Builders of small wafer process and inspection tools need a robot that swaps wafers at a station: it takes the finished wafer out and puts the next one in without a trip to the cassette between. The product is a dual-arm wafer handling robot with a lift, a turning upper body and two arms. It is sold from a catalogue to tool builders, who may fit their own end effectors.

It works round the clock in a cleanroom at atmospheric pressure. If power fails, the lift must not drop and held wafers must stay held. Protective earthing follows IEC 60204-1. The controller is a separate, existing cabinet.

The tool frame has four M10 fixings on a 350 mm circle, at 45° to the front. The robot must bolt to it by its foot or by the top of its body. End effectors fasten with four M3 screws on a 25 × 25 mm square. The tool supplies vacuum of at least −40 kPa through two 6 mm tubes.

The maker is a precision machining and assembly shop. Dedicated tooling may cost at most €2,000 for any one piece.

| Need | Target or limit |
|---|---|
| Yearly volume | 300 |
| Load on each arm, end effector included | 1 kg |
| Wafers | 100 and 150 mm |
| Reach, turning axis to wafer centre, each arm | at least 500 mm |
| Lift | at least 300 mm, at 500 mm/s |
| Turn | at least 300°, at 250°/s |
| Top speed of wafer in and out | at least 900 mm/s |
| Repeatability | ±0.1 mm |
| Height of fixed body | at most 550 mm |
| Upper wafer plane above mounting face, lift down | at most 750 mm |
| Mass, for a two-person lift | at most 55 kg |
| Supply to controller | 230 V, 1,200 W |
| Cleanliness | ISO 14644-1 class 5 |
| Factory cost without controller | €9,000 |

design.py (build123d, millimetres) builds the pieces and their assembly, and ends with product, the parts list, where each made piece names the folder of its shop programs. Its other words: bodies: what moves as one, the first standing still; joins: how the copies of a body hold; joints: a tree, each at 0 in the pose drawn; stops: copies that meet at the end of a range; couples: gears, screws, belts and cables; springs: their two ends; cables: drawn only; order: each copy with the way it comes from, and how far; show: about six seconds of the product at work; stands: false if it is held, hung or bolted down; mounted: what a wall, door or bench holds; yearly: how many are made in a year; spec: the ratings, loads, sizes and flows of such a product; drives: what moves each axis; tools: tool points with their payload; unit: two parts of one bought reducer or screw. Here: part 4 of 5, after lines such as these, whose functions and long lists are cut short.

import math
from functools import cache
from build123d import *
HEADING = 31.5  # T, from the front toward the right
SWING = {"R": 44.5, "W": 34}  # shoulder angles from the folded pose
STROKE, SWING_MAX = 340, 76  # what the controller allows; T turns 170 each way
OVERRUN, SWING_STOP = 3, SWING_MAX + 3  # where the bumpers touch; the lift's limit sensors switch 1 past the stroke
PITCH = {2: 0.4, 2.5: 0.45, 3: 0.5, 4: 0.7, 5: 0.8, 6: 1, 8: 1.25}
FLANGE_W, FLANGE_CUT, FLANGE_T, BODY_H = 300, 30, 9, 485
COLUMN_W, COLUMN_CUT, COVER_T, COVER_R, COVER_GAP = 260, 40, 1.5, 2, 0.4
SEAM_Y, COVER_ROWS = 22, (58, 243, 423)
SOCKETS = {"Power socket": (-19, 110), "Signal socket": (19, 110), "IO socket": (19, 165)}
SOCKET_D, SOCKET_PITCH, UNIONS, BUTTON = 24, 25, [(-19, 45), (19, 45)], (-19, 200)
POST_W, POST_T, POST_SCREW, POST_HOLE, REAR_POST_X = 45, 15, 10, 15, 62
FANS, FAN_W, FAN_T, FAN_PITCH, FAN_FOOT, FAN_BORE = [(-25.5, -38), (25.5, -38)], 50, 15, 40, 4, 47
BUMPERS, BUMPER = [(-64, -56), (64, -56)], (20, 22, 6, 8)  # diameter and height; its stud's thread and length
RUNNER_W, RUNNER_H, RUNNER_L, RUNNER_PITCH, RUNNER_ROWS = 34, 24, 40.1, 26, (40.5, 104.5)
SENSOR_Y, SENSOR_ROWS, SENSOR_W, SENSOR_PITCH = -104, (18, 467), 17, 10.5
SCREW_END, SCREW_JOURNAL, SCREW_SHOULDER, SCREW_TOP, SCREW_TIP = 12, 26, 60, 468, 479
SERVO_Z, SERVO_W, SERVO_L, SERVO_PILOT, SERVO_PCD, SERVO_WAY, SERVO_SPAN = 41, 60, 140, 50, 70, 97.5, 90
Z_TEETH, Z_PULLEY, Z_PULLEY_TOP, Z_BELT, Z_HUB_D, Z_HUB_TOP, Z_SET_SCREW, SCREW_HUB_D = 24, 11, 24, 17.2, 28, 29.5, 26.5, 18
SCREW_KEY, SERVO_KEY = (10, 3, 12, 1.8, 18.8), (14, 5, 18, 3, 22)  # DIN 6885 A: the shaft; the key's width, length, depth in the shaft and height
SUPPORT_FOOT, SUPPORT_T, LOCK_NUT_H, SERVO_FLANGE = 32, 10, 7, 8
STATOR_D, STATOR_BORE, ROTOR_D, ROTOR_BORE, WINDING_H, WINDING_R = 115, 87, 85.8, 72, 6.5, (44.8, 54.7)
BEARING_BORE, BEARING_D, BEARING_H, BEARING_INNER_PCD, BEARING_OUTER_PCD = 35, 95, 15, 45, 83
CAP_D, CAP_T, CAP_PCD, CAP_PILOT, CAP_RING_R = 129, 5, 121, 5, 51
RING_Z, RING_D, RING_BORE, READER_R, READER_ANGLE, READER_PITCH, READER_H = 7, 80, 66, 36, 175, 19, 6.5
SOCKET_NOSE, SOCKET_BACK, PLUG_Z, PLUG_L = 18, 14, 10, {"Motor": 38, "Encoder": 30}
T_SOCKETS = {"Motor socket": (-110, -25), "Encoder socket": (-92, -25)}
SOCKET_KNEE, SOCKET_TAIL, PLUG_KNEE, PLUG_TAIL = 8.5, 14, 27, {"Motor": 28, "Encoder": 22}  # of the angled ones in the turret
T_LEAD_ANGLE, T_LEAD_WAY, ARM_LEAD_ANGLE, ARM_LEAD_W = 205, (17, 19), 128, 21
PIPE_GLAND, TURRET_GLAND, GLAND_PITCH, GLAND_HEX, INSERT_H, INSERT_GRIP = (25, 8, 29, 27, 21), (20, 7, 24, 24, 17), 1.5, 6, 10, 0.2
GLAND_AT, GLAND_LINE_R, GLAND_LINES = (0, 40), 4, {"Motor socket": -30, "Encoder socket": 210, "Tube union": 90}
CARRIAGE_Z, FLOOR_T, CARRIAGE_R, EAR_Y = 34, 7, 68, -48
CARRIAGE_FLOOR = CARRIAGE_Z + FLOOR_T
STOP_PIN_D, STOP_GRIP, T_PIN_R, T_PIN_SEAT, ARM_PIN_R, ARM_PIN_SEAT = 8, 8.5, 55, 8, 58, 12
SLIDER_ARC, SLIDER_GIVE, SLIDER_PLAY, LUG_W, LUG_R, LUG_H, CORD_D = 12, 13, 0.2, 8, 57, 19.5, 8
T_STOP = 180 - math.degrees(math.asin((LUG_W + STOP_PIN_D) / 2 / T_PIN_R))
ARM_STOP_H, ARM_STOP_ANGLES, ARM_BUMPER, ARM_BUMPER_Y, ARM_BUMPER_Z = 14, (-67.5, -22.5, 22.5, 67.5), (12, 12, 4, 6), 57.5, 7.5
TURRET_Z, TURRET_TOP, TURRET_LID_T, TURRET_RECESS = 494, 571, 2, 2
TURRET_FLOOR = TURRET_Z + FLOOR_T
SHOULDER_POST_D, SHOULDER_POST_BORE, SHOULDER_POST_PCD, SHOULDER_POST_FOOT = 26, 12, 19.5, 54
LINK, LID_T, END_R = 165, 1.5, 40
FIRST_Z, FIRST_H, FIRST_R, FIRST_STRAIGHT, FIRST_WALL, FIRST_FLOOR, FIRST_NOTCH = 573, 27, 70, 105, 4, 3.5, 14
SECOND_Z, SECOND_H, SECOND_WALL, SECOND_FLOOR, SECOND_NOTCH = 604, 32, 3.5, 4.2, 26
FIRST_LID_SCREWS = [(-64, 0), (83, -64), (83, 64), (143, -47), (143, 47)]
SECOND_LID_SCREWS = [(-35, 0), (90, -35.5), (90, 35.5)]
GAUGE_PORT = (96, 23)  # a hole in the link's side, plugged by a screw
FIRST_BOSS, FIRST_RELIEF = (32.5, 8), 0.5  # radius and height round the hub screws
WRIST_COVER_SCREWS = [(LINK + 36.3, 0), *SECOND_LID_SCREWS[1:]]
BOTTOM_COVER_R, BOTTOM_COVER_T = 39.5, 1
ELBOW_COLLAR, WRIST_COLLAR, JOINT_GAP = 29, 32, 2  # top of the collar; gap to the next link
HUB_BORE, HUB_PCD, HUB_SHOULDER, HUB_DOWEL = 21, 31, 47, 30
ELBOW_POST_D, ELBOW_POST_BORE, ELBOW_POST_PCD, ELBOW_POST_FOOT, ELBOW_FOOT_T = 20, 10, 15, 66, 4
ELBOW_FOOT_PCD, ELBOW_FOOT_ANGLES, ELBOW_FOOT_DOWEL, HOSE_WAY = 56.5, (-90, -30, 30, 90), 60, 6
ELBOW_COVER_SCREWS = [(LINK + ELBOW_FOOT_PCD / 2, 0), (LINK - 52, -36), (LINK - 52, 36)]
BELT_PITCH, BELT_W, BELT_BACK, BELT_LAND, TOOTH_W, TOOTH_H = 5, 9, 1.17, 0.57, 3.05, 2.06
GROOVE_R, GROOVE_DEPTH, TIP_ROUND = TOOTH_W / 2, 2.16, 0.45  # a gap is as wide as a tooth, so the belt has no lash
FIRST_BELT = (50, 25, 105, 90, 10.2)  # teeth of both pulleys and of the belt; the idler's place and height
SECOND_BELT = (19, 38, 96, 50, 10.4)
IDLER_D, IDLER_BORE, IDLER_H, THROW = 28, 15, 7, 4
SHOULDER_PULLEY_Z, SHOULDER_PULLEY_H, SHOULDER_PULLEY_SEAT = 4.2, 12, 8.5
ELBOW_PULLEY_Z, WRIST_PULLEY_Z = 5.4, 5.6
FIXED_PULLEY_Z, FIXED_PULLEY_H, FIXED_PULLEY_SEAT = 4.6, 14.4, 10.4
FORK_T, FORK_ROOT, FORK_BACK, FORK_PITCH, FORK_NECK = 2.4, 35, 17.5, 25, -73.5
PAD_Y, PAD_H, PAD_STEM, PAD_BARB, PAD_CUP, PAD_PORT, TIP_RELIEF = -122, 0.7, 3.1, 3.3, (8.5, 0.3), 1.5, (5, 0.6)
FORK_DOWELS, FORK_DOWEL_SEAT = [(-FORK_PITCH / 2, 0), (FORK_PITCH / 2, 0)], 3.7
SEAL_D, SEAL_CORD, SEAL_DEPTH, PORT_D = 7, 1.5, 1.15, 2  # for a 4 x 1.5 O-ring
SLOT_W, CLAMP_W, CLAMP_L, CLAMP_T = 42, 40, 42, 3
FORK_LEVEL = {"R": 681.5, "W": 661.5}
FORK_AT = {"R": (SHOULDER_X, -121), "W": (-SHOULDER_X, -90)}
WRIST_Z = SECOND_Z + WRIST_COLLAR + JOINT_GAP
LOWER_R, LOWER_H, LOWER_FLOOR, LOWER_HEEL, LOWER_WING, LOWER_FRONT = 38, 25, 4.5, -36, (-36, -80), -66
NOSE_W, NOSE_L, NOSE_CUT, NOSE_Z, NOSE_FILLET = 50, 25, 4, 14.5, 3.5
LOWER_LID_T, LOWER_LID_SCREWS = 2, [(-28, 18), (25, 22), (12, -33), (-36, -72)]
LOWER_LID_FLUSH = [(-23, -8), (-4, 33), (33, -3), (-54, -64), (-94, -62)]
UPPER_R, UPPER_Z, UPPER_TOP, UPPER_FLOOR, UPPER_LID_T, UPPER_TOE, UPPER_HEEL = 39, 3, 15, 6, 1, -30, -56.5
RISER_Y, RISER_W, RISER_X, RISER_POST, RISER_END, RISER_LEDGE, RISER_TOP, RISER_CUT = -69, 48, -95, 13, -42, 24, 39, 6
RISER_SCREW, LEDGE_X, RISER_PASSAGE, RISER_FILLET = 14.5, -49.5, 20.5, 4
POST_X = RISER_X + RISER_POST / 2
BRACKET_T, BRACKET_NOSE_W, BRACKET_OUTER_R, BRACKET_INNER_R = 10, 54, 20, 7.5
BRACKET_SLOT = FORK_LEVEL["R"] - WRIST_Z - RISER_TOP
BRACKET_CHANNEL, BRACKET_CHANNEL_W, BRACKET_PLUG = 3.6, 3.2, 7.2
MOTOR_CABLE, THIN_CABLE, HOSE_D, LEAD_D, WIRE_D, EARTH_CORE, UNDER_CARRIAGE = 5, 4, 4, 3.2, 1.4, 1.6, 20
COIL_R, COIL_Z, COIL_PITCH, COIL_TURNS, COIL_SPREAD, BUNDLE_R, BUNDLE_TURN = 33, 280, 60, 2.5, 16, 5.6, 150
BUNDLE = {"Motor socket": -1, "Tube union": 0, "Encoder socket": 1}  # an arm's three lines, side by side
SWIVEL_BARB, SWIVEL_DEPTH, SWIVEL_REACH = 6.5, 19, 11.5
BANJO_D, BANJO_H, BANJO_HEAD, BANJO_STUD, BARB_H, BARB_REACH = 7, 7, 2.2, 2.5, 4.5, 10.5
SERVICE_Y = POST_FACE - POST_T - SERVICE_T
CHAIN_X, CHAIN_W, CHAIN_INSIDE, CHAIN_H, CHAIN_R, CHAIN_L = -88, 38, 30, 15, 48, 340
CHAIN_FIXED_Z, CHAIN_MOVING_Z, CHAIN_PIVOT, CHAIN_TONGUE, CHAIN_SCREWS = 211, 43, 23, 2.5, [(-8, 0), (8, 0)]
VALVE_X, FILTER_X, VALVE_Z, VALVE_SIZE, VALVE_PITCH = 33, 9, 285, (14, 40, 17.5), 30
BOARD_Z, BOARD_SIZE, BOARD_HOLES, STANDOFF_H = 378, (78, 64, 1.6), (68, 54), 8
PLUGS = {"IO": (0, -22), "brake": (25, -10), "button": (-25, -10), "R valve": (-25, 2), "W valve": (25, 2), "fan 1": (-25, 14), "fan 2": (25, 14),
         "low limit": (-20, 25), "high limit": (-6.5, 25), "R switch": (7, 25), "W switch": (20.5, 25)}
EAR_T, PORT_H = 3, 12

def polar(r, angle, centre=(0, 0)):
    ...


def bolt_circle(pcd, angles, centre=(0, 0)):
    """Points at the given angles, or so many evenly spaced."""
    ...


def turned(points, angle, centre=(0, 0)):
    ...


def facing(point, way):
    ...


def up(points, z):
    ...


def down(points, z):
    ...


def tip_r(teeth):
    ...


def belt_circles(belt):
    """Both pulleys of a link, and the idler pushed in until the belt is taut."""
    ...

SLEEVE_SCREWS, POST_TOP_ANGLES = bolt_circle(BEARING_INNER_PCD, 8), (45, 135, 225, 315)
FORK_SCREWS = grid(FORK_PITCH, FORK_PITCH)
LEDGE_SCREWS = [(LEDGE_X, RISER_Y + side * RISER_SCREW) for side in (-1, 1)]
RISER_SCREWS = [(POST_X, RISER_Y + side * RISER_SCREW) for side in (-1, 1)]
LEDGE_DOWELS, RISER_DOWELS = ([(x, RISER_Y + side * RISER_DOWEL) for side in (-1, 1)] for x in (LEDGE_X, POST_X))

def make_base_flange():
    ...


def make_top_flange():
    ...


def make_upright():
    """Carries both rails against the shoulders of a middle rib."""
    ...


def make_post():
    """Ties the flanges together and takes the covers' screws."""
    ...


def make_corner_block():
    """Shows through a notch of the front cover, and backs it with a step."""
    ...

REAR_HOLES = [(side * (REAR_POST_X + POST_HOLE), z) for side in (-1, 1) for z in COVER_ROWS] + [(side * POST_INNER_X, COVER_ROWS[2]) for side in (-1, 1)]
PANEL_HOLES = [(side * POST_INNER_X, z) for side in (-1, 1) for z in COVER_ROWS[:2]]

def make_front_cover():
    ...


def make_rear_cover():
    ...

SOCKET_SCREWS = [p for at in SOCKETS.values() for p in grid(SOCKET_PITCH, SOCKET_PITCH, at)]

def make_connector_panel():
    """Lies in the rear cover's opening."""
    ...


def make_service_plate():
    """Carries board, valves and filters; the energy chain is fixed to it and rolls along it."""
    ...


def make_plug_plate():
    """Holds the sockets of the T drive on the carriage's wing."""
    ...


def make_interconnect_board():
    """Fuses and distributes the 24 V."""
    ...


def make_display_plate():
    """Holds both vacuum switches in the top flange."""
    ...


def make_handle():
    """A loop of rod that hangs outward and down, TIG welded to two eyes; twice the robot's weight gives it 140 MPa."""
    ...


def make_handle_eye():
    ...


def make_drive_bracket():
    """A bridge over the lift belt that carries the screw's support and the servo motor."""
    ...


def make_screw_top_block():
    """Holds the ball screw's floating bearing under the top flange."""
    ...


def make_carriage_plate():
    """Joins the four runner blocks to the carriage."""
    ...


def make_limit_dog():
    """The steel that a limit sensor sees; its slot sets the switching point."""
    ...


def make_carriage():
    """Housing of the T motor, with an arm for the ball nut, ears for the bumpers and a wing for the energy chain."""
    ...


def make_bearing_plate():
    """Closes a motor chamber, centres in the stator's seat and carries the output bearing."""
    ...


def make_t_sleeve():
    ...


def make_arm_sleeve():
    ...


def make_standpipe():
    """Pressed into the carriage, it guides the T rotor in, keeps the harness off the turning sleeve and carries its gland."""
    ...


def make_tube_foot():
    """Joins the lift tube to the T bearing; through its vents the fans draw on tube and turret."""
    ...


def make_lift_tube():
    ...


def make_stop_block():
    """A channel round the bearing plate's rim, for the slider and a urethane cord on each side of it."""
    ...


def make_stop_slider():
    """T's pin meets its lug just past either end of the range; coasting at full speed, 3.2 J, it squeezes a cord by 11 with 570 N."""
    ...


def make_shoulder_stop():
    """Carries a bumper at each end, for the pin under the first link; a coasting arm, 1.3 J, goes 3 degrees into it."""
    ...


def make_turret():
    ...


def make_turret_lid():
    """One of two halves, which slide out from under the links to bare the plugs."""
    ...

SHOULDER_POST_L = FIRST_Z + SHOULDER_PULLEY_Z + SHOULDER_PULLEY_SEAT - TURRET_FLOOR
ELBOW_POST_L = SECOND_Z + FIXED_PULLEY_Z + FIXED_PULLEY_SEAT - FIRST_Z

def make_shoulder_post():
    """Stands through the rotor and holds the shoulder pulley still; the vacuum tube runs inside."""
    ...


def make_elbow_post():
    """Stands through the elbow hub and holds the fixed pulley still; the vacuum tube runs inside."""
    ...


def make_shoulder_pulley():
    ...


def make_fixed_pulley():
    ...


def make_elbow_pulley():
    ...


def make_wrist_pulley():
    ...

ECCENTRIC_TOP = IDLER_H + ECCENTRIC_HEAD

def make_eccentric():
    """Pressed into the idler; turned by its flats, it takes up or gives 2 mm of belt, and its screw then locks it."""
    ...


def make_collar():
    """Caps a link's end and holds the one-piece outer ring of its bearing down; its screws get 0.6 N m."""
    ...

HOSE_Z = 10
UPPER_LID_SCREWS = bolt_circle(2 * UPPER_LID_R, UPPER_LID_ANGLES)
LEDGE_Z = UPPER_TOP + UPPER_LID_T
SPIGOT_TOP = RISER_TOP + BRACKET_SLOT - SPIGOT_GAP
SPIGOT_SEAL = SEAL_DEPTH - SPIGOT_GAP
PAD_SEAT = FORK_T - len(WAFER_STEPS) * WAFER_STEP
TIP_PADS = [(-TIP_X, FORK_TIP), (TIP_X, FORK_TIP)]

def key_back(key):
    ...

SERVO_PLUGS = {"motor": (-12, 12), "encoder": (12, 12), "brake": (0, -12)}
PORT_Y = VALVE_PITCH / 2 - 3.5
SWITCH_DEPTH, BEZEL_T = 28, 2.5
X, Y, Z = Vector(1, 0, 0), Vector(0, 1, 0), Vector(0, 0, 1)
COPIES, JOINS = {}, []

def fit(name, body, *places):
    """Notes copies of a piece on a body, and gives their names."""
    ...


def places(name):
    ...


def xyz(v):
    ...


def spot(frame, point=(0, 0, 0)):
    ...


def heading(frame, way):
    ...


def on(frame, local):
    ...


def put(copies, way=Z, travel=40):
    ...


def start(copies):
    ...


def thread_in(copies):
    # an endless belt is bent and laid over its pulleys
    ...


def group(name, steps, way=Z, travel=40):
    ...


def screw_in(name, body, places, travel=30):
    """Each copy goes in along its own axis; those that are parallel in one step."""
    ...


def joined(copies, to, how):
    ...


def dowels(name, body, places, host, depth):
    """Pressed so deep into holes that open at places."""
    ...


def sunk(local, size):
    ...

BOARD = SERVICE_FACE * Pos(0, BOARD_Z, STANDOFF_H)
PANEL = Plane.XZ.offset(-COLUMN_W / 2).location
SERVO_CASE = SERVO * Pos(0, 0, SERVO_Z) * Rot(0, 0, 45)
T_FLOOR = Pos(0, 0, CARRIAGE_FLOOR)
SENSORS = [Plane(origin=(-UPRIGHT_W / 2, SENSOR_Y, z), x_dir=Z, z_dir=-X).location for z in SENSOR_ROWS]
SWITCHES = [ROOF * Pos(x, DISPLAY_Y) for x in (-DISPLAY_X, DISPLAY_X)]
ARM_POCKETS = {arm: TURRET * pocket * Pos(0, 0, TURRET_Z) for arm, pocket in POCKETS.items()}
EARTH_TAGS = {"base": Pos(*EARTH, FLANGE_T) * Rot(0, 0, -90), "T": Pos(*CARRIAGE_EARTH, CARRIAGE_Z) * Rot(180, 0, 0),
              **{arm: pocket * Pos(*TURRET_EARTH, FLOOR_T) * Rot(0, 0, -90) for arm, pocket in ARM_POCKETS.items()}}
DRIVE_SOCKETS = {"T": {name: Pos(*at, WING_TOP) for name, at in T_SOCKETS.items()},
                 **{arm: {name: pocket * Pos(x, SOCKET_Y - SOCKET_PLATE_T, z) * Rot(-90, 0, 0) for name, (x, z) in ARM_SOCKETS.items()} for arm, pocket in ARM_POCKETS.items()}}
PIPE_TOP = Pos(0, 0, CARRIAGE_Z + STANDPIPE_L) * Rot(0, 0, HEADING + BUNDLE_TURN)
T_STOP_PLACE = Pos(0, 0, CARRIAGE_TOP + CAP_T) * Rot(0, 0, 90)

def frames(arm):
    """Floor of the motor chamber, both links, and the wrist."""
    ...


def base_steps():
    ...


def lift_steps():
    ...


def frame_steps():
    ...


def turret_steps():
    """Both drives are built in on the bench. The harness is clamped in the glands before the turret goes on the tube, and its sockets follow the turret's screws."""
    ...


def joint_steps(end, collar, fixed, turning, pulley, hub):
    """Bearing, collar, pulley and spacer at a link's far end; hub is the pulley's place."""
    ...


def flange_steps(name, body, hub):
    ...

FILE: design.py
def idler_steps(name, link, belt, body):
    place = link * Pos(*belt_circles(belt)[2][:2], belt[4] - IDLER_H / 2)
    eccentric, roller = fit("Eccentric", body, place), fit("Idler roller", name, place)
    bearing = joined(fit("Idler inner", body, place), eccentric, "press") + joined(fit("Idler outer", name, place), roller, "press")
    return group(name, start(roller) + put(bearing, -Z) + put(eccentric, -Z)) + screw_in("Cap screw M4x20", body, [place * Pos(THROW, 0, ECCENTRIC_TOP)])


def cover_steps(name, link, body, screws):
    return put(fit(name, body, link * Pos(0, 0, -BOTTOM_COVER_T)), -Z, 10) + screw_in("Button screw M2.5x5", body, on(link, down(screws, -BOTTOM_COVER_T)), 10)


def lid_steps(name, place, body, screws):
    return put(fit(name, body, place)) + screw_in("Button screw M2.5x6", body, on(place, up(screws, LID_T)))


def swivel_place(arm):
    return frames(arm)[2] * Pos(0, 0, FIXED_PULLEY_Z + FIXED_PULLEY_H)


def arm_steps(arm):
    floor, first, second, wrist = frames(arm)
    one, two, hand = (f"{arm} {part}" for part in ("first link", "second link", "wrist"))
    elbow, end = first * Pos(LINK, 0, 0), second * Pos(LINK, 0, 0)
    elbow_hub, wrist_hub = second * Pos(0, 0, FIRST_Z - SECOND_Z + ELBOW_PULLEY_Z), end * Pos(0, 0, WRIST_PULLEY_Z) * Rot(0, 0, SWING[arm])
    body = fit("First link", one, first)
    link = start(body) + dowels("Dowel 8x30", one, on(first, down([(-ARM_PIN_R, 0)], 0)), body, ARM_PIN_SEAT)
    link += dowels("Dowel 3x8", one, on(elbow, down([polar(ELBOW_FOOT_PCD / 2, ELBOW_FOOT_DOWEL)], ELBOW_FOOT_T)), body, 4.5)
    link += joint_steps(elbow, ELBOW_COLLAR, one, two, "Elbow pulley", elbow_hub)
    steps = group(one, link) + screw_in("Countersunk screw M4x16", one, on(first, up(bolt_circle(BEARING_INNER_PCD, 8), FIRST_BOSS[1])))
    pulley = floor * Pos(0, 0, SHOULDER_POST_L - SHOULDER_PULLEY_SEAT)
    steps += put(fit("Shoulder pulley", "turret", pulley)) + screw_in("Cap screw M3x10", "turret", on(pulley, up(bolt_circle(SHOULDER_POST_PCD, POST_TOP_ANGLES), SHOULDER_PULLEY_H)))
    steps += thread_in(fit(f"{arm} elbow belt", one, first * Pos(0, 0, FIRST_BELT[4]))) + flange_steps("Elbow flange", two, elbow_hub) + idler_steps(f"{arm} elbow idler", first, FIRST_BELT, one)
    post = fit("Elbow post", one, elbow)
    steps += group(f"{arm} elbow post", start(post) + dowels("Dowel 2x6", one, [elbow * Pos(-ELBOW_POST_PCD / 2, 0, ELBOW_POST_L)], post, 3.5), -Z, 55)
    steps += screw_in("Countersunk screw M3x10", one, on(elbow, down(bolt_circle(ELBOW_FOOT_PCD, ELBOW_FOOT_ANGLES), 0)))
    steps += cover_steps("Elbow cover", first, one, ELBOW_COVER_SCREWS) + lid_steps("First lid", first * Pos(0, 0, FIRST_H - LID_T), one, FIRST_LID_SCREWS)
    link = start(fit("Second link", two, second))
    link += joint_steps(end, WRIST_COLLAR, two, hand, "Wrist pulley", wrist_hub)
    link += thread_in(fit(f"{arm} wrist belt", two, second * Pos(0, 0, SECOND_BELT[4]))) + flange_steps("Wrist flange", hand, wrist_hub) + cover_steps("Wrist cover", second, two, WRIST_COVER_SCREWS)
    steps += group(two, link) + screw_in("Countersunk screw M3x16", two, on(second, up(bolt_circle(HUB_PCD, 6), SECOND_FLOOR)))
    pulley = elbow * Pos(0, 0, ELBOW_POST_L - FIXED_PULLEY_SEAT) * Rot(0, 0, 180)
    wheel = fit("Fixed pulley", one, pulley)
    steps += put(wheel) + screw_in("Cap screw M2.5x10", one, on(pulley, up(bolt_circle(ELBOW_POST_PCD, POST_TOP_ANGLES), FIXED_PULLEY_H)))
    steps += put(joined(fit("Swivel body", one, swivel_place(arm)), wheel, "press") + fit("Swivel head", two, swivel_place(arm)))
    steps += idler_steps(f"{arm} wrist idler", second, SECOND_BELT, two)
    steps += screw_in("Port screw", two, [second * facing((GAUGE_PORT[0], END_R, GAUGE_PORT[1]), Y)])
    return steps + lid_steps("Second lid", second * Pos(0, 0, SECOND_H - LID_T), two, SECOND_LID_SCREWS)


def fork_place(arm):
    return frames(arm)[3] * Pos(*FORK_AT[arm], FORK_LEVEL[arm] - FORK_T - WRIST_Z)


def fork_steps(arm):
    place, body = fork_place(arm), f"{arm} wrist"
    fork = fit("Fork", body, place)
    steps = start(fork) + put(joined(fit("Fork strip", body, place), fork, "glue"), -Z, 5)
    steps += put(joined(fit("Vacuum pad", body, place * Pos(0, PAD_Y, PAD_SEAT)) + fit("Tip pad", body, *on(place, up(TIP_PADS, PAD_SEAT))), fork, "press"), travel=5)  # pressed until their barbs snap behind the wall
    return steps + put(fit("O-ring", body, place * Pos(0, 0, FORK_T - SEAL_DEPTH / 2)), travel=5)


def banjo_steps(body, place):
    return put(fit("Barb elbow", body, place), heading(place, Z), 30) + screw_in("Banjo screw", body, [place * Pos(0, 0, BANJO_H)])


def lower_wrist_steps():
    wrist, fork, body = frames("W")[3], fork_place("W"), "W wrist"
    nose, block, lid = wrist * Pos(*FORK_AT["W"], NOSE_Z), fit("Lower wrist", body, wrist), wrist * Pos(0, 0, LOWER_H)
    steps = start(block) + banjo_steps(body, nose * Rot(0, 0, 90) * Rot(180, 0, 0)) + dowels("Dowel 3x6", body, on(fork, up(FORK_DOWELS, 0)), block, FORK_DOWEL_SEAT)
    steps += put(fit("O-ring", body, fork * Pos(0, 0, -SEAL_DEPTH / 2))) + group("lower fork", fork_steps("W"))
    steps += put(fit("Fork clamp", body, fork * Pos(0, 0, FORK_T))) + screw_in("Countersunk screw M3x12", body, on(nose, down(FORK_SCREWS, 0)))
    steps = group("lower wrist", steps) + screw_in("Countersunk screw M3x16", body, on(wrist, up(bolt_circle(HUB_PCD, 6), LOWER_FLOOR)))
    steps += put(fit("Lower lid", body, lid)) + screw_in("Countersunk screw M3x8", body, on(lid, up(LOWER_LID_FLUSH, LOWER_LID_T)))
    return steps + screw_in("Button screw M2.5x6", body, on(lid, up(LOWER_LID_SCREWS, LOWER_LID_T)))


def upper_wrist_steps():
    wrist, fork, body = frames("R")[3], fork_place("R"), "R wrist"
    top, plate, post = wrist * Pos(0, 0, RISER_TOP), fit("Upper wrist", body, wrist), fit("Riser", body, wrist)
    steps = group("upper wrist", start(plate) + dowels("Dowel 3x8", body, on(wrist, up(LEDGE_DOWELS, UPPER_TOP)), plate, 4.5))
    steps += screw_in("Countersunk screw M3x16", body, on(wrist, up(bolt_circle(HUB_PCD, 6), LOWER_FLOOR)))
    riser = start(post) + dowels("Dowel 3x8", body, on(top, up(RISER_DOWELS, 0)), post, 4.5) + put(fit("Upper lid", body, wrist * Pos(0, 0, UPPER_TOP)), -Z)
    riser += banjo_steps(body, *on(wrist, down([(LEDGE_X, RISER_Y)], LEDGE_Z)))
    riser += screw_in("Set screw M4x4", body, [wrist * facing((x, RISER_Y, RISER_PASSAGE), way) for x, way in ((RISER_X, -X), (RISER_END, X))])
    riser += put(fit("O-ring", body, wrist * Pos(POST_X, RISER_Y, SPIGOT_TOP - SPIGOT_SEAL + SEAL_DEPTH / 2)))
    steps += group("riser", riser) + screw_in("Cap screw M4x16", body, on(wrist, sunk(up(LEDGE_SCREWS, RISER_LEDGE), 4)))
    steps += screw_in("Button screw M2.5x6", body, on(wrist, up(UPPER_LID_SCREWS, LEDGE_Z)))
    bracket = fit("Fork bracket", body, top)
    hand = start(bracket) + put(joined(fit("Bracket strip", body, top * Pos(0, 0, BRACKET_SLOT)), bracket, "glue"), -Z)
    hand += dowels("Dowel 3x6", body, on(fork, down(FORK_DOWELS, FORK_T)), bracket, FORK_DOWEL_SEAT)
    hand += screw_in("Set screw M3x4", body, [top * facing((FORK_AT["R"][0], FORK_AT["R"][1] - NOSE_L, BRACKET_PLUG), -Y)])
    clamp = start(fit("Upper fork clamp", body, fork * Pos(0, 0, -CLAMP_T))) + put(fit("O-ring", body, fork * Pos(0, 0, -SEAL_DEPTH / 2)), travel=5)
    hand += group("upper fork", fork_steps("R"), -Z) + group("upper clamp", clamp, -Z)
    hand += screw_in("Countersunk screw M3x12", body, on(top, up(turned(FORK_SCREWS, 0, FORK_AT["R"]), BRACKET_T)))
    return steps + group("upper hand", hand) + screw_in("Cap screw M4x12", body, on(top, sunk(up(RISER_SCREWS, BRACKET_T), 4)))


def closing_steps():
    panel = start(fit("Connector panel", "column", PANEL))
    for name, at in SOCKETS.items():
        panel += put(fit(name, "column", PANEL * down([at], 0)[0]), Y)
    panel += screw_in("Cap screw M3x8", "column", on(PANEL, down(SOCKET_SCREWS, -2.5))) + screw_in("Nyloc nut M3", "column", on(PANEL, up(SOCKET_SCREWS, COVER_T)))
    panel += screw_in("Bulkhead union", "column", on(PANEL, down(UNIONS, 0))) + screw_in("Union nut", "column", on(PANEL, up(UNIONS, COVER_T)))
    panel += screw_in("Brake button", "column", on(PANEL, down([BUTTON], 0))) + screw_in("Button nut", "column", on(PANEL, up([BUTTON], COVER_T)))
    steps = group("panel", panel, Y) + screw_in("Cover screw", "column", on(PANEL, down(PANEL_HOLES, 0)))
    steps += put(fit("Rear cover", "column", Rot(0, 0, 180) * Pos(0, 0, FLANGE_T)), Y, 160) + put(fit("Front cover", "column", Pos(0, 0, FLANGE_T)), -Y, 200)
    sides = [facing((side * COLUMN_W / 2, SEAM_Y + y, z), side * X) for side in (-1, 1) for y in (-POST_HOLE, POST_HOLE) for z in COVER_ROWS]
    return steps + screw_in("Cover screw", "column", sides + on(PANEL, down(REAR_HOLES, 0)))


MOTORS = {"Z": ["Servo case-1", "Servo shaft-1"]}
ORDER = base_steps() + lift_steps() + frame_steps() + turret_steps() + arm_steps("R") + arm_steps("W") + lower_wrist_steps() + upper_wrist_steps() + closing_steps()


# ---------------------------------------------------------------- Cables and vacuum tubes
def via(body, *points, frame=Pos()):
    """Points with their directions, given in a frame on a body."""
    return [[body, xyz(spot(frame, tuple(point))), xyz(heading(frame, way))] for point, way in points]


def cable(d, finish, *parts):
    return {"d": d, "finish": finish, "through": [point for part in parts for point in part]}


def twin(*parts):
    """A red and a black wire side by side."""
    return [cable(WIRE_D, finish, [[body, xyz(Vector(point) + side * WIRE_D / 2 * X), way] for part in parts for body, point, way in part]) for side, finish in ((-1, "red rubber"), (1, "black rubber"))]


def socket_back(name, x=0, z=0):
    return (SOCKETS[name][0] + x, COLUMN_W / 2 - 14, SOCKETS[name][1] + z), -Y


def plug(name):
    return spot(BOARD, (*PLUGS[name], BOARD_SIZE[2] + 1))


def into_board(name, way):
    """A lead that comes that way in front of the board, and turns into its plug."""
    return via("column", (plug(name) - 18 * Y - 11 * way, way), (plug(name) - 7 * Y, Y), (plug(name), Y))


def servo_plug(name):
    return spot(SERVO_CASE, (*SERVO_PLUGS[name], SERVO_L))


CHAIN_Y, UNDER_R = SERVICE_Y - CHAIN_H / 2 - CHAIN_R, CARRIAGE_Z + 2 - UNDER_CARRIAGE
ARCH_Z = (CHAIN_FIXED_Z + CHAIN_MOVING_Z + CHAIN_L - math.pi * CHAIN_R) / 2 + CHAIN_PIVOT
LANES = {"T Motor socket": (-12.3, 0), "R Motor socket": (-7.2, 0), "W Motor socket": (-2.1, 0), "T Encoder socket": (3, 2.2), "R Encoder socket": (3, -2.2), "W Encoder socket": (7.4, -2.2),
         "R Tube union": (7.4, 2.2), "W Tube union": (11.8, 0)}  # across the chain, and outward from its pitch line
LINES = {"Motor socket": (MOTOR_CABLE, "orange rubber"), "Encoder socket": (THIN_CABLE, "green rubber"), "Tube union": (HOSE_D, "clear")}
EARTH_LINE = (EARTH_CORE, "green and yellow rubber")


def in_chain(lane, fixed=CHAIN_FIXED_Z - 15, moving=UNDER_CARRIAGE + UNDER_R):
    """Up through the fixed bracket, over in the chain's arch, and down through the carriage's bracket."""
    x, r = CHAIN_X + lane[0], CHAIN_R + lane[1]
    return (via("column", ((x, CHAIN_Y + r, fixed), Z), ((x, CHAIN_Y + r, ARCH_Z), Z), ((x, CHAIN_Y, ARCH_Z + r), -Y), ((x, CHAIN_Y - r, ARCH_Z), -Z))
            + via("carriage", ((x, CHAIN_Y - r, moving), -Z)))


def coil(arm, name, start):
    """From the chain's end round under the carriage and up the standpipe; then from gland to gland in loose turns, which take T's twist by bending."""
    pocket, quarters, r = ARM_POCKETS[arm], int(4 * COIL_TURNS), COIL_R + (0 if BUNDLE[name] else MOTOR_CABLE)
    x, y, _ = spot(pocket, polar(BUNDLE_R, 60 * BUNDLE[name] + BUNDLE_TURN))
    points = via("carriage", ((start.X, start.Y + UNDER_R, UNDER_CARRIAGE), Y), (((start.X + x) / 2, UNDER_R + (x - start.X) / 2.2, UNDER_CARRIAGE), X), ((x, y + UNDER_R, UNDER_CARRIAGE), -Y),
                 ((x, y, start.Z), Z), ((x, y, spot(PIPE_TOP).Z + PIPE_GLAND[3]), Z))
    for k in range(quarters + 1):
        angle = 45 + COIL_SPREAD * BUNDLE[name] - 90 * (quarters - k)
        points += via("carriage" if 2 * k < quarters else "turret", ((*polar(r, angle), COIL_Z + COIL_PITCH * k / 4 - TURRET_Z), (*polar(r, angle + 90), COIL_PITCH / (2 * math.pi))), frame=pocket)
    return points + via("turret", *[((*polar(GLAND_LINE_R, GLAND_LINES[name], GLAND_AT), TURRET_RECESS + z), Z) for z in (-TURRET_GLAND[3], TURRET_GLAND[1])], frame=pocket)

def harness(axis, name):
    """One line of the moving harness, from the chain's fixed end to the back of its socket."""
    points, socket = in_chain(LANES[f"{axis} {name}"]), DRIVE_SOCKETS[axis][name]
    start, end = Vector(points[-1][1]), spot(socket, (0, 0, -SOCKET_BACK))
    if axis == "T":
        return points + via("carriage", (((start.X + end.X) / 2, (start.Y + end.Y) / 2, UNDER_CARRIAGE), (end.X - start.X, end.Y - start.Y, 0)), (end, Z))
    return points + coil(axis, name, start) + via("turret", ((0, SOCKET_TAIL, -SOCKET_KNEE), -Y), frame=socket)


def from_panel(axis, name):
    start = socket_back("Power socket" if name == "Motor socket" else "Signal socket", 0, 6 * "RTW".index(axis) - 6)
    return via("column", start, (Vector(start[0]) + (-18, -18, 0), -X), ((CHAIN_X + LANES[f"{axis} {name}"][0], CHAIN_Y + CHAIN_R, start[0][2] + 25), Z))


def to_t_chamber(name, aside, z):
    """Out of a plug, over and down, and level into the T motor's chamber; aside of the way's middle, and z over the floor."""
    way, far, r = T_FLOOR * Rot(0, 0, T_LEAD_ANGLE), 84, 3 * LINES[name][0]
    top = spot(DRIVE_SOCKETS["T"][name], (0, 0, PLUG_Z + PLUG_L[name.split()[0]]))
    drop = spot(way, (far, aside, top.Z - CARRIAGE_FLOOR))
    points = via("carriage", (top, Z), ((top + drop) / 2 + (drop - top).length / 2 * Z, drop - top), (drop, -Z))
    return points + via("carriage", ((far, aside, z + r), -Z), ((far - r, aside, z), -X), frame=way)


def drive_leads(axis):
    """The stator's and the read head's own leads, each from its plug; the stator's has an earth core to its laminations."""
    if axis == "T":
        body, floor, angle, side = "carriage", T_FLOOR, T_LEAD_ANGLE, 1
        motor, encoder = to_t_chamber("Motor socket", -3, 9), to_t_chamber("Encoder socket", 4, 2.2)
        winding, under = [((WINDING_R[1] - 1, -3, 9), -X)], [((59, 4, 3), -X)]
    else:
        body, floor, angle, side = "turret", frames(axis)[0], ARM_LEAD_ANGLE, -1
        motor, encoder = (via(body, ((0, PLUG_TAIL[kind], PLUG_KNEE), Y), frame=DRIVE_SOCKETS[axis][f"{kind} socket"]) for kind in PLUG_TAIL)
        winding, under = [((84, -4.5, 5.5), -X), ((WINDING_R[1] - 1, -5, 10), -X)], [((108.5, 13.5, 14), (-1, -0.7, 0)), ((75, 5, 7.5), -X), ((57, 5, 4.3), -X)]
    motor += via(body, *winding, frame=floor * Rot(0, 0, angle))
    encoder += via(body, *under, frame=floor * Rot(0, 0, angle)) + via(body, ((READER_R + 2, side * (READER_PITCH / 2 + 3.5), 2.2), -side * Y), frame=floor * Rot(0, 0, READER_ANGLE))
    return with_earth("Motor socket", motor) + with_earth("Encoder socket", encoder)


def with_earth(name, *parts):
    """A drive's cable; that of a motor has an earth core."""
    return [cable(*LINES[name], *parts)] + [cable(*EARTH_LINE, *parts)] * (name == "Motor socket")


def drive_cables():
    cables = [cable(CHAIN_H, "black plastic", in_chain((0, 0), CHAIN_FIXED_Z + CHAIN_PIVOT, CHAIN_MOVING_Z + CHAIN_PIVOT))]
    for axis in DRIVE_SOCKETS:
        cables += [line for name in T_SOCKETS for line in with_earth(name, from_panel(axis, name), harness(axis, name))] + drive_leads(axis)
    for name, socket in (("motor", "Power socket"), ("encoder", "Signal socket")):
        start, end = socket_back(socket, 6), servo_plug(name)
        cables += with_earth(f"{name.title()} socket", via("column", start, (Vector(start[0]) + (0, -25, 25), Z), ((start[0][0] + 10, 88, end.Z + 5), Z), (((start[0][0] + end.X) / 2 + 5, 84, end.Z + 32), X), (end + 5 * Z, -Z), (end, -Z)))
    return cables + earth_wires()


def earth_wires():
    """From the power socket to the base flange; and from the earth pole of each motor socket, ahead of its plug, to a tag of its own."""
    earth, tag = socket_back("Power socket", -6), (((0, 17, 2.2), -Y), ((0, 15, 2.2), -Y))
    wires = [cable(3, EARTH_LINE[1], via("column", earth, (Vector(earth[0]) + (0, -11, -11), -Z)), via("column", ((0, 27, 12.2), -Z), *tag, frame=EARTH_TAGS["base"])),
             cable(*EARTH_LINE, via("carriage", ((0, -4, -SOCKET_BACK), -Z), frame=DRIVE_SOCKETS["T"]["Motor socket"]), via("carriage", ((-27, 24, 2.2), X), ((-7, 24, 2.2), X), *tag, frame=EARTH_TAGS["T"]))]
    for arm, pocket in ARM_POCKETS.items():
        wires.append(cable(*EARTH_LINE, via("turret", ((0, SOCKET_TAIL, 3.6 - SOCKET_KNEE), Y), frame=DRIVE_SOCKETS[arm]["Motor socket"]),
                           via("turret", ((20, 57, 33), (0.6, 1, -0.5)), ((31, 82, 18), (0, 1, -0.7)), frame=pocket), via("turret", ((0, 24, 2.2), -Y), tag[1], frame=EARTH_TAGS[arm])))
    return wires


def board_leads():
    front, floor = plug("IO").Y - 18, FLANGE_T + LEAD_D
    io, button, brake = socket_back("IO socket"), Vector(BUTTON[0], COLUMN_W / 2 - 24, BUTTON[1]), servo_plug("brake")
    leads = [cable(MOTOR_CABLE, "grey rubber", via("column", io, (Vector(io[0][0], front - 5, io[0][2] + 35), Z), (plug("IO") - 23 * Y - 18 * Z, Z), (plug("IO") - 5 * Y, Y), (plug("IO"), Y))),
             *twin(via("column", (button, -Y), ((button.X, front, button.Z + 24), Z)), into_board("button", Z)),
             *twin(via("column", (brake, Z), (brake + 10 * Z, Z), ((50, front, VALVE_Z), Z)), into_board("brake", Z))]
    for k, (arm, side) in enumerate((("R", -1), ("W", 1))):
        coil, switch, fan = Vector(side * VALVE_X, SERVICE_Y - VALVE_SIZE[2], VALVE_Z), spot(SWITCHES[k], (8, -8, -SWITCH_DEPTH)), FANS[k]
        leads += twin(via("column", (coil, -Y), ((coil.X, front, VALVE_Z + 11), Z)), into_board(f"{arm} valve", Z))
        leads.append(cable(LEAD_D, "grey rubber", via("column", (switch, -Z), (switch - 3 * Z, -Z)), into_board(f"{arm} switch", -Z)))
        leads += twin(via("column", ((*polar(FAN_W / 2, 90, fan), floor), Y), ((fan[0], 40, floor), Y), ((side * 30, front - 12, floor), Y), ((side * 30, front - 2, floor + 10), Z), ((side * 30, front - 2, VALVE_Z + 50), Z)),
                      into_board(f"fan {k + 1}", Z))
    low, high = (spot(sensor, (0, 8, SENSOR_W)) for sensor in SENSORS)
    down_the_corner = via("column", (high, -X), (high + (-22, 10, 0), Y - X), ((-111, -69, high.Z - 14), -Z), ((-111, -69, floor + 12), -Z), ((-111, -57, floor), Y))
    for name, start, x, y in (("low limit", via("column", (low, -X), (low + (-12, 12, 0), Y), ((-107, -30, floor), Y)), -107, front - 4), ("high limit", down_the_corner, -111, front)):
        leads.append(cable(LEAD_D, "grey rubber", start, via("column", ((x, y - 15, floor), Y), ((x + 15, y, floor), X), ((-52, y, floor), X), ((-42, y, floor + 10), Z), ((-42, y, BOARD_Z - 35), Z), (plug(name) - 18 * Y - 11 * Z, Z)),
                           into_board(name, Z)[1:]))
    return leads


def to_next_pulley(body, link, x, top):
    """Along under a link's lid from x, down under the next pulley, and up into its bore."""
    r, low = 3 * HOSE_D + 0.2, HOSE_D / 2 + 0.05
    return via(body, ((x, 0, top), X), ((50, -4, top), X), ((LINK - 38, 0, low), X), ((LINK - r + 1, 0, low), X), ((LINK + 1, 0, low + r), Z), frame=link)


def vacuum_tubes():
    tubes, r, y = [], 3 * HOSE_D + 0.2, SERVICE_Y - PORT_H
    for k, (arm, side) in enumerate((("R", -1), ("W", 1))):
        floor, first, second, wrist = frames(arm)
        union, valve, sieve, low, high = UNIONS[k], side * VALVE_X, side * FILTER_X, VALVE_Z - PORT_Y, VALVE_Z + PORT_Y
        tubes.append(cable(6, "clear", via("column", ((union[0], COLUMN_W / 2 - 15, union[1]), -Y), ((union[0] + side * 4, y - 10, union[1] + 26), Z), ((valve, y - 6, 150), Z), ((valve, y, low - 30), Z), ((valve, y, low), Z))))
        tubes.append(cable(HOSE_D, "clear", via("column", ((valve, y, high), Z), ((valve, y, high + 8), Z), (((valve + sieve) / 2, y, high + 20), -side * X), ((sieve, y, high + 8), -Z), ((sieve, y, high), -Z))))
        port = spot(SWITCHES[k], (-6, 0, -SWITCH_DEPTH))
        tubes.append(cable(HOSE_D, "clear", via("column", ((sieve, SERVICE_Y - VALVE_SIZE[2], VALVE_Z), -Y), ((sieve, y - 22, VALVE_Z + 16), Z), ((sieve, y - 22, BOARD_Z + 35), Z), (port - 4 * Z, Z), (port, Z))))
        feed = via("column", ((sieve, y, low), -Z), ((sieve, y, CHAIN_FIXED_Z - 16), -Z), (((sieve + CHAIN_X + LANES[f"{arm} Tube union"][0]) / 2, y, CHAIN_FIXED_Z - 50 - 8 * k), -X))
        tubes.append(cable(*LINES["Tube union"], feed, harness(arm, "Tube union")))
        pocket, way = via("turret", ((0, 0, SOCKET_NOSE), Z), ((0, r, SOCKET_NOSE + r), Y), frame=DRIVE_SOCKETS[arm]["Tube union"]), floor * Rot(0, 0, ARM_LEAD_ANGLE)
        shoulder = via("turret", ((100, 3.5, 2.5), (-1, -0.25, 0)), ((75, 0, 2.5), -X), ((r - 2, 0, 2.5), -X), ((-2, 0, 2.5 + r), Z), ((0, 0, SHOULDER_POST_L - 30), Z), ((0, 0, FIRST_Z + FIRST_H - 4 - r - TURRET_FLOOR), Z), frame=way)
        elbow = via(f"{arm} first link", ((0, 0, -SWIVEL_DEPTH), Z), frame=swivel_place(arm))
        tubes.append(cable(*LINES["Tube union"], pocket, shoulder, to_next_pulley(f"{arm} first link", first, r, FIRST_H - 4), elbow))
        link = to_next_pulley(f"{arm} second link", second, SWIVEL_REACH, FIXED_PULLEY_Z + FIXED_PULLEY_H + SWIVEL_BARB)
        if arm == "R":
            z = LEDGE_Z - BARB_H
            hand = via("R wrist", ((0, 0, z - r), Z), ((-4.5, -11.4, z), Vector(-0.37, -0.93, 0)), ((-23, -54, z), Vector(-0.2, -1, 0)), ((LEDGE_X + 12, RISER_Y, z), -X), ((LEDGE_X + BARB_REACH, RISER_Y, z), -X), frame=wrist)
        else:
            x, nose = FORK_AT["W"]
            way = Vector(*polar(1, 235))
            hand = via("W wrist", ((0, 0, HOSE_Z - r), Z), (r * way + HOSE_Z * Z, way), ((x + 12, -41, HOSE_Z), (-1, -0.3, 0)), ((x, -56, HOSE_Z), -Y), ((x, nose + BARB_REACH, HOSE_Z), -Y), frame=wrist)
        tubes.append(cable(*LINES["Tube union"], link, hand))
    return tubes


# ---------------------------------------------------------------- Parts list
AL_6061, AL_7075, AL_5052, STAINLESS = "aluminium 6061-T6", "aluminium 7075-T6", "aluminium 5052-H32", "stainless steel 304"
ANODISED, HARD_ANODISED, SATIN = "#cfd1d3 anodised aluminium", "#8c8884 anodised aluminium", "#d8d9da satin stainless steel"
GUIDE, BALL_SCREW = "profile rail and short carriage 15, low profile, 464 long, 5.3 kN", "ball screw and nut 16 x 10, thread 408 long, counterbored flange, 10.8 kN"
SUPPORT, SERVO_MOTOR = "ball screw support unit FK12, two angular contact bearings", "AC servo motor 230 V 400 W, 1.27 N m, 3000 rpm, with 24 V spring brake and 17 bit absolute encoder"
T_MOTOR, ARM_MOTOR = "frameless torque motor 115 x 50, bore 72, 8.2 N m, 230 V winding", "frameless torque motor 115 x 25, bore 72, 4.3 N m, 230 V winding"
BOLTED_BEARING, SLIM_BEARING = "bolted crossed roller bearing 35 x 95 x 15, sealed on both sides, static 22.3 kN", "crossed roller bearing 40 x 65 x 10, one-piece rings, sealed on both sides, 10.6 kN"
FAN, SWIVEL = "axial fan 50 x 50 x 15, 24 V 3.4 W, 32 m3/h, 190 Pa", "rotary vacuum union, press-in cartridge 10 mm, barbs for 4 mm tube"
SIX_LINE_GLAND, THREE_LINE_GLAND = "cable gland M25 x 1.5, with slit insert for 2 x 5 and 4 x 4 mm", "cable gland M20 x 1.5, with slit insert for 1 x 5 and 2 x 4 mm"
STANDARDS = {"Cap screw": "ISO4762", "Button screw": "ISO7380", "Countersunk screw": "ISO10642", "Set screw": "ISO4026", "Dowel": "ISO2338", "Washer": "ISO7089", "Nyloc nut": "ISO10511"}


def made(name, material, finish=ANODISED):
    return name, {"folder": name.lower().replace(" ", "_"), "material": material, "finish": finish}


def thread(d, pitch, start, end, male=False):
    return {"male": male, "d": d, "pitch": pitch, "from": xyz(start), "to": xyz(end)}


def unit(name, material, finish, grams, *threads):
    return {"bought": name, "material": material, "finish": finish, "grams": grams, **({"threads": list(threads)} if threads else {})}


def bumper(d, h, stud, length, grams):
    return unit(f"urethane bumper {d} x {h}, 90 Shore A, with M{stud} stud", "polyurethane rubber", "black rubber", grams, thread(stud, PITCH[stud], (0, 0, 0), (0, 0, -length), True))


def nose(d, male=True):
    return thread(d, 1, (0, 0, 0 if male else PLUG_Z), (0, 0, SOCKET_NOSE), male)


def gland_thread(gland):
    return thread(gland[0], GLAND_PITCH, (0, 0, 0), (0, 0, -gland[1]), True)


def timing_belt(teeth):
    return {**unit(f"timing belt round-tooth 5 mm, 9 wide, endless, {teeth * BELT_PITCH} long, {teeth} teeth", "rubber", "black rubber", round(0.153 * teeth, 1)), "flexible": True}


MADE = dict([
    made("Base flange", AL_6061),
    made("Top flange", AL_6061),
    made("Upright", AL_6061),
    made("Post", AL_6061),
    made("Corner block", AL_6061),
    made("Front cover", STAINLESS, SATIN),
    made("Rear cover", STAINLESS, SATIN),
    made("Connector panel", STAINLESS, SATIN),
    made("Service plate", AL_5052),
    made("Plug plate", AL_5052),
    made("Interconnect board", "FR4", "green"),
    made("Display plate", AL_5052),
    made("Handle", STAINLESS, "polished stainless steel"),
    made("Handle eye", STAINLESS, "polished stainless steel"),
    made("Drive bracket", AL_6061),
    made("Screw top block", AL_6061),
    made("Carriage plate", AL_6061),
    made("Carriage", AL_6061),
    made("Bearing plate", AL_6061),
    made("T sleeve", AL_6061),
    made("Arm sleeve", AL_6061),
    made("Standpipe", AL_6061),
    made("Tube foot", AL_6061),
    made("Lift tube", AL_6061),
    made("Stop block", AL_6061),
    made("Stop slider", AL_7075, HARD_ANODISED),
    made("Shoulder stop", AL_6061),
    made("Limit dog", STAINLESS, "stainless steel"),
    made("Turret", AL_6061),
    made("Turret lid", AL_5052),
    made("Shoulder post", AL_7075),
    made("Elbow post", AL_7075),
    made("Shoulder pulley", AL_7075),
    made("Fixed pulley", AL_7075),
    made("Elbow pulley", AL_7075),
    made("Wrist pulley", AL_7075),
    made("Eccentric", "stainless steel 303", "stainless steel"),
    made("Collar", AL_6061, "aluminium"),
    made("Spacer ring", AL_6061),
    made("First link", AL_6061),
    made("Second link", AL_6061),
    made("First lid", AL_5052),
    made("Second lid", AL_5052),
    made("Elbow cover", AL_5052),
    made("Wrist cover", AL_5052),
    made("Lower wrist", AL_6061),
    made("Lower lid", AL_5052),
    made("Upper wrist", AL_6061),
    made("Upper lid", AL_5052),
    made("Riser", AL_6061),
    made("Fork bracket", AL_6061),
    made("Bracket strip", AL_5052),
    made("Fork", AL_7075, HARD_ANODISED),
    made("Fork strip", AL_5052, HARD_ANODISED),
    made("Tip pad", "acetal (POM)", "#e6e1d6 plastic"),
    made("Vacuum pad", "acetal (POM)", "black plastic"),
    made("Fork clamp", STAINLESS, "stainless steel"),
    made("Upper fork clamp", STAINLESS, "stainless steel"),
    made("Elbow flange", AL_7075),
    made("Wrist flange", AL_7075),
    made("Idler roller", AL_6061),
    made("Socket bracket", AL_5052),
])
BOUGHT = {
    "Rail": unit(GUIDE, "bearing steel", "ground steel", 565),
    "Runner": unit(GUIDE, "bearing steel", "grey steel", 90, *[thread(4, 0.7, (x, RUNNER_H, 0), (x, RUNNER_H - 6, 0)) for x in (-RUNNER_PITCH / 2, RUNNER_PITCH / 2)]),
    "Ball screw": unit(BALL_SCREW, "bearing steel", "bright steel", 650, thread(12, 1, (0, 0, SCREW_JOURNAL), (0, 0, SUPPORT_FOOT + 1), True), thread(4, 0.7, (0, 0, SCREW_END), (0, 0, SCREW_END + 10))),
    "Ball nut": unit(BALL_SCREW, "bearing steel", "grey steel", 210),
    "Support housing": unit(SUPPORT, "steel", "blackened steel", 170),
    "Support rings": unit(SUPPORT, "bearing steel", "ground steel", 55),
    "Lock nut": unit("bearing lock nut M12 x 1", "steel", "blackened steel", 11, thread(12, 1, (0, 0, 0), (0, 0, LOCK_NUT_H))),
    "Top bearing inner": {"bought": "BEARING 6000"},
    "Top bearing outer": {"bought": "BEARING 6000"},
    "Circlip": unit("shaft circlip DIN 471 10 x 1, groove 9.6 x 1.1", "spring steel", "blackened spring steel", 0.43),
    "Servo case": unit(SERVO_MOTOR, "aluminium", "black paint", 1770),
    "Servo shaft": unit(SERVO_MOTOR, "steel", "bright steel", 80, thread(4, 0.7, (0, 0, Z_PULLEY), (0, 0, Z_PULLEY + 10))),
    "Motor pulley": unit("timing pulley HTD 5M, 24 teeth, 9 mm belt, no flanges, bore 14 with keyway", "aluminium", "aluminium", 36, thread(4, 0.7, (Z_HUB_D / 2, 0, Z_SET_SCREW), (key_back(SERVO_KEY) + 0.2, 0, Z_SET_SCREW))),
    "Screw pulley": unit("timing pulley HTD 5M, 24 teeth, 9 mm belt, two flanges, hub 18, bore 10 with keyway", "steel", "blackened steel", 98,
                         thread(3, 0.5, (tip_r(Z_TEETH) - GROOVE_DEPTH, 0, Z_BELT), (key_back(SCREW_KEY) + 0.2, 0, Z_BELT))),
    "Motor key": unit("parallel key DIN 6885 A 5 x 5 x 18", "steel", "bright steel", 3.3),
    "Screw key": unit("parallel key DIN 6885 A 3 x 3 x 12", "steel", "bright steel", 0.8),
    "End washer": unit("countersunk shaft end washer GN 184, 20 x 3, for M4", "steel", "blackened steel", 6.6),
    "Lift belt": timing_belt(60),
    "R elbow belt": timing_belt(FIRST_BELT[2]),
    "W elbow belt": timing_belt(FIRST_BELT[2]),
    "R wrist belt": timing_belt(SECOND_BELT[2]),
    "W wrist belt": timing_belt(SECOND_BELT[2]),
    "Idler inner": {"bought": "BEARING 6902"},
    "Idler outer": {"bought": "BEARING 6902"},
    "T stator": unit(T_MOTOR, "laminated silicon steel", "copper", 1467),
    "T rotor": unit(T_MOTOR, "steel ring with neodymium magnets", "nickel", 683),
    "Arm stator": unit(ARM_MOTOR, "laminated silicon steel", "copper", 919),
    "Arm rotor": unit(ARM_MOTOR, "steel ring with neodymium magnets", "nickel", 367),
    "Drive bearing outer": unit(BOLTED_BEARING, "bearing steel", "ground steel", 371),
    "Drive bearing inner": unit(BOLTED_BEARING, "bearing steel", "ground steel", 249, *[thread(4, 0.7, (x, y, BEARING_H), (x, y, 0)) for x, y in bolt_circle(BEARING_INNER_PCD, 8)]),
    "Joint bearing outer": unit(SLIM_BEARING, "bearing steel", "ground steel", 92.7),
    "Joint bearing inner": unit(SLIM_BEARING, "bearing steel", "ground steel", 67.3),
    "Encoder ring": unit("inductive scale ring 80 x 66 x 2", "stainless steel", "dark grey steel", 22),
    "Encoder reader": unit("absolute inductive encoder read head, 20 bit, BiSS, 5 V 0.15 A", "aluminium", "black plastic", 4),
    "Fan frame": unit(FAN, "pbt, glass-filled", "black plastic", 16),
    "Fan rotor": unit(FAN, "pbt, glass-filled", "dark grey plastic", 12),
    "Bumper": bumper(*BUMPER, 12),
    "Shoulder bumper": bumper(*ARM_BUMPER, 2.6),
    "Stop cord": unit("urethane round cord 8 mm, 95 Shore A, cut 49 long", "polyurethane rubber", "orange rubber", 2.9),
    "Limit sensor": unit("inductive proximity sensor 17 x 17 x 28, 5 mm, 24 V 10 mA", "ABS", "orange plastic", 20),
    "Earth terminal": unit("ring terminal M4, 0.5 to 1.5 mm2", "copper", "tin", 1),
    "Motor socket": unit("panel socket M12 x 1, S-coded, 3 poles and earth, 630 V 12 A", "brass", "nickel", 18, nose(12)),
    "Motor plug": unit("cable plug M12 x 1, S-coded, 3 poles and earth, 630 V 12 A", "PA6", "black plastic", 14, nose(12, False)),
    "Encoder socket": unit("panel socket M8 x 1, 8 poles, 30 V 1.5 A", "brass", "nickel", 8, nose(8)),
    "Encoder plug": unit("cable plug M8 x 1, 8 poles, 30 V 1.5 A", "PA6", "black plastic", 6, nose(8, False)),
    "Angled motor socket": unit("panel socket M12 x 1, angled entry, S-coded, 3 poles and earth, 630 V 12 A", "brass", "nickel", 22, nose(12)),
    "Angled motor plug": unit("angled cable plug M12 x 1, S-coded, 3 poles and earth, 630 V 12 A", "PA6", "black plastic", 14, nose(12, False)),
    "Angled encoder socket": unit("panel socket M8 x 1, angled entry, 8 poles, 30 V 1.5 A", "brass", "nickel", 10, nose(8)),
    "Angled encoder plug": unit("angled cable plug M8 x 1, 8 poles, 30 V 1.5 A", "PA6", "black plastic", 6, nose(8, False)),
    "Tube union": unit("push-in bulkhead elbow for 4 mm tube, M8 x 1", "brass", "nickel", 12, nose(8)),
    "Socket nut M12": unit("panel nut M12 x 1", "brass", "nickel", 3, thread(12, 1, (0, 0, 0), (0, 0, 4))),
    "Socket nut M8": unit("panel nut M8 x 1", "brass", "nickel", 1, thread(8, 1, (0, 0, 0), (0, 0, 3))),
    "Chain bracket": unit("end bracket with tie comb, of an energy chain 30 x 10 inside, R 48, 17 links of 20", "PA6", "black plastic", 5),
    "Harness gland": unit(SIX_LINE_GLAND, "brass", "nickel", 70, gland_thread(PIPE_GLAND)),
    "Harness bush": unit(SIX_LINE_GLAND, "rubber NBR", "black rubber", 3),
    "Turret gland": unit(THREE_LINE_GLAND, "brass", "nickel", 46, gland_thread(TURRET_GLAND)),
    "Turret bush": unit(THREE_LINE_GLAND, "rubber NBR", "black rubber", 2),
    "Swivel body": unit(SWIVEL, "brass", "nickel", 6),
    "Swivel head": unit(SWIVEL, "brass", "nickel", 6),
    "Power socket": unit("circular flange socket, 14 poles, 250 V 10 A", "zinc", "nickel", 45),
    "Signal socket": unit("circular flange socket, 26 poles, 30 V 2 A", "zinc", "nickel", 45),
    "IO socket": unit("circular flange socket, 10 poles, 30 V 3 A", "zinc", "nickel", 45),
    "Brake button": unit("momentary push button 16 mm, 24 V 2 A", "stainless steel", "stainless steel", 14, thread(16, 1, (0, 0, 0), (0, 0, -14), True)),
    "Button nut": unit("panel nut M16 x 1", "brass", "nickel", 3, thread(16, 1, (0, 0, 0), (0, 0, 3))),
    "Bulkhead union": unit("push-in bulkhead union for 6 mm tube, M12 x 1", "brass", "nickel", 18, thread(12, 1, (0, 0, 0), (0, 0, -16), True)),
    "Union nut": unit("panel nut M12 x 1", "brass", "nickel", 3, thread(12, 1, (0, 0, 0), (0, 0, 4))),
    "Vacuum valve": unit("3/2 vacuum solenoid valve, open without power, 24 V 1.5 W", "PBT", "white plastic", 30),
    "Vacuum filter": unit("vacuum filter 5 micron with gauge port, 4 mm tube", "PC", "light grey plastic", 12),
    "Vacuum switch": unit("digital vacuum switch -100 kPa, panel mount, 24 V 30 mA", "PBT", "dark grey plastic", 35),
    "Barb elbow": unit("banjo elbow ring with two gaskets, barb for 4 mm tube", "brass", "nickel", 1.8),
    "Banjo screw": unit("hollow banjo screw M3, hexagon socket", "stainless steel", "stainless steel", 1, thread(3, 0.5, (0, 0, 1 - BANJO_H), (0, 0, -BANJO_H - BANJO_STUD), True)),
    "Standoff": unit("hexagon standoff M3 x 8, male and female", "brass", "nickel", 1.7, thread(3, 0.5, (0, 0, 0), (0, 0, -6), True), thread(3, 0.5, (0, 0, STANDOFF_H), (0, 0, STANDOFF_H - 6))),
    "O-ring": {"bought": "ORING 4x1.5", "material": "rubber FKM"},
    "Cover screw": {"bought": "ISO7380 M4x8", "finish": "dark grey steel"},
    "Port screw": {"bought": "ISO7380 M3x4", "finish": "blackened steel"},
}
# Screws on moving links, those of the lift's pulleys and its lock nut go in with threadlocker; the plugs of the vacuum passages with thread sealant.
FASTENERS = {name: {"bought": f"{standard} {name.split()[-1]}", "finish": "stainless steel"} for name in COPIES for kind, standard in STANDARDS.items() if name.startswith(kind)}


# ---------------------------------------------------------------- Axes
def hinge(name, fixed, moves, frame, span=None):
    return {"name": name, "type": "hinge", "on": fixed, "moves": moves, "at": xyz(spot(frame)), "axis": [0, 0, 1], **({"range": span} if span else {})}


def copy_on(name, body, k=0):
    return [f"{name}-{n + 1}" for n, (owner, _) in enumerate(COPIES[name]) if owner == body][k]


def arm_joints(arm):
    _, first, second, wrist = frames(arm)
    one, two, low, high = f"{arm} first link", f"{arm} second link", -SWING_STOP - SWING[arm], SWING_STOP - SWING[arm]
    return [hinge(arm, "turret", one, first, [low, high]), hinge(f"{arm} elbow", one, two, second, [-2 * high, -2 * low]), hinge(f"{arm} wrist", two, f"{arm} wrist", wrist, [low, high]),
            hinge(f"{arm} elbow idler", one, f"{arm} elbow idler", first * Pos(*belt_circles(FIRST_BELT)[2][:2], FIRST_BELT[4])),
            hinge(f"{arm} wrist idler", two, f"{arm} wrist idler", second * Pos(*belt_circles(SECOND_BELT)[2][:2], SECOND_BELT[4]))]


def arm_couples(arm):
    """2:1 to the elbow and 1:2 to the wrist, so that the fork moves on a straight line."""
    return [{"follows": f"{arm} elbow", "drive": arm, "ratio": -FIRST_BELT[0] / FIRST_BELT[1], "between": [copy_on("Elbow pulley", f"{arm} second link"), copy_on("Shoulder pulley", "turret", list(SWING).index(arm))], "belt": f"{arm} elbow belt-1"},
            {"follows": f"{arm} wrist", "drive": f"{arm} elbow", "ratio": -SECOND_BELT[0] / SECOND_BELT[1], "between": [copy_on("Wrist pulley", f"{arm} wrist"), copy_on("Fixed pulley", f"{arm} first link")], "belt": f"{arm} wrist belt-1"}]


def stops():
    found = [("Z", -OVERRUN, "Bumper-1", "Base flange-1"), ("Z", STROKE + OVERRUN, "Bumper-3", "Top flange-1")]
    for end, side in enumerate((-1, 1)):
        found += [("T", side * T_STOP - HEADING, "Dowel 8x16-1", "Stop slider-1"), ("T stop", side * SLIDER_GIVE, "Stop slider-1", "Stop block-1")]
        found += [(arm, side * SWING_STOP - SWING[arm], copy_on("Dowel 8x30", f"{arm} first link"), copy_on("Shoulder bumper", "turret", 2 * k + end)) for k, arm in enumerate(SWING)]
    return [{"joint": joint, "at": round(at, 2), "between": between} for joint, at, *between in found]


def cord_end(angle):
    return xyz(spot(T_STOP_PLACE, (*polar(CAP_RING_R + CORD_D / 2, angle), CORD_D / 2)))


def reach(**swings):
    return {arm: swing - SWING[arm] for arm, swing in swings.items()}


def vacuum_flow(arm):
    """From the fork's pad to the barb that the tube is pushed on."""
    barb = next(place for body, place in COPIES["Barb elbow"] if body == f"{arm} wrist")
    return {"of": "air", "bar": 0.8, "in": xyz(spot(fork_place(arm), (0, PAD_Y, PAD_SEAT))), "out": xyz(spot(barb, (9, 0, BARB_H)))}


def bodies():
    found = {}
    for name, entries in COPIES.items():
        for k, (body, _) in enumerate(entries):
            found.setdefault(body, []).append(f"{name}-{k + 1}")
    return found


def copies(name, piece):
    return [place * piece for place in places(name)]


if __name__ == "__main__":
    assembly = Compound(children=[
        *copies("Base flange", make_base_flange()),  # Base flange
        *copies("Top flange", make_top_flange()),  # Top flange
        *copies("Upright", make_upright()),  # Upright
        *copies("Post", make_post()),  # Post
        *copies("Corner block", make_corner_block()),  # Corner block
        *copies("Front cover", make_front_cover()),  # Front cover
        *copies("Rear cover", make_rear_cover()),  # Rear cover
        *copies("Connector panel", make_connector_panel()),  # Connector panel
        *copies("Service plate", make_service_plate()),  # Service plate
        *copies("Plug plate", make_plug_plate()),  # Plug plate
        *copies("Interconnect board", make_interconnect_board()),  # Interconnect board
        *copies("Display plate", make_display_plate()),  # Display plate
        *copies("Handle", make_handle()),  # Handle
        *copies("Handle eye", make_handle_eye()),  # Handle eye
        *copies("Drive bracket", make_drive_bracket()),  # Drive bracket
        *copies("Screw top block", make_screw_top_block()),  # Screw top block
        *copies("Carriage plate", make_carriage_plate()),  # Carriage plate
        *copies("Carriage", make_carriage()),  # Carriage
        *copies("Bearing plate", make_bearing_plate()),  # Bearing plate
        *copies("T sleeve", make_t_sleeve()),  # T sleeve
        *copies("Arm sleeve", make_arm_sleeve()),  # Arm sleeve
        *copies("Standpipe", make_standpipe()),  # Standpipe
        *copies("Tube foot", make_tube_foot()),  # Tube foot
        *copies("Lift tube", make_lift_tube()),  # Lift tube
        *copies("Stop block", make_stop_block()),  # Stop block
        *copies("Stop slider", make_stop_slider()),  # Stop slider
        *copies("Shoulder stop", make_shoulder_stop()),  # Shoulder stop
        *copies("Limit dog", make_limit_dog()),  # Limit dog
        *copies("Turret", make_turret()),  # Turret
        *copies("Turret lid", make_turret_lid()),  # Turret lid
        *copies("Shoulder post", make_shoulder_post()),  # Shoulder post
        *copies("Elbow post", make_elbow_post()),  # Elbow post
        *copies("Shoulder pulley", make_shoulder_pulley()),  # Shoulder pulley
        *copies("Fixed pulley", make_fixed_pulley()),  # Fixed pulley
        *copies("Elbow pulley", make_elbow_pulley()),  # Elbow pulley
        *copies("Wrist pulley", make_wrist_pulley()),  # Wrist pulley
        *copies("Eccentric", make_eccentric()),  # Eccentric
        *copies("Collar", make_collar()),  # Collar
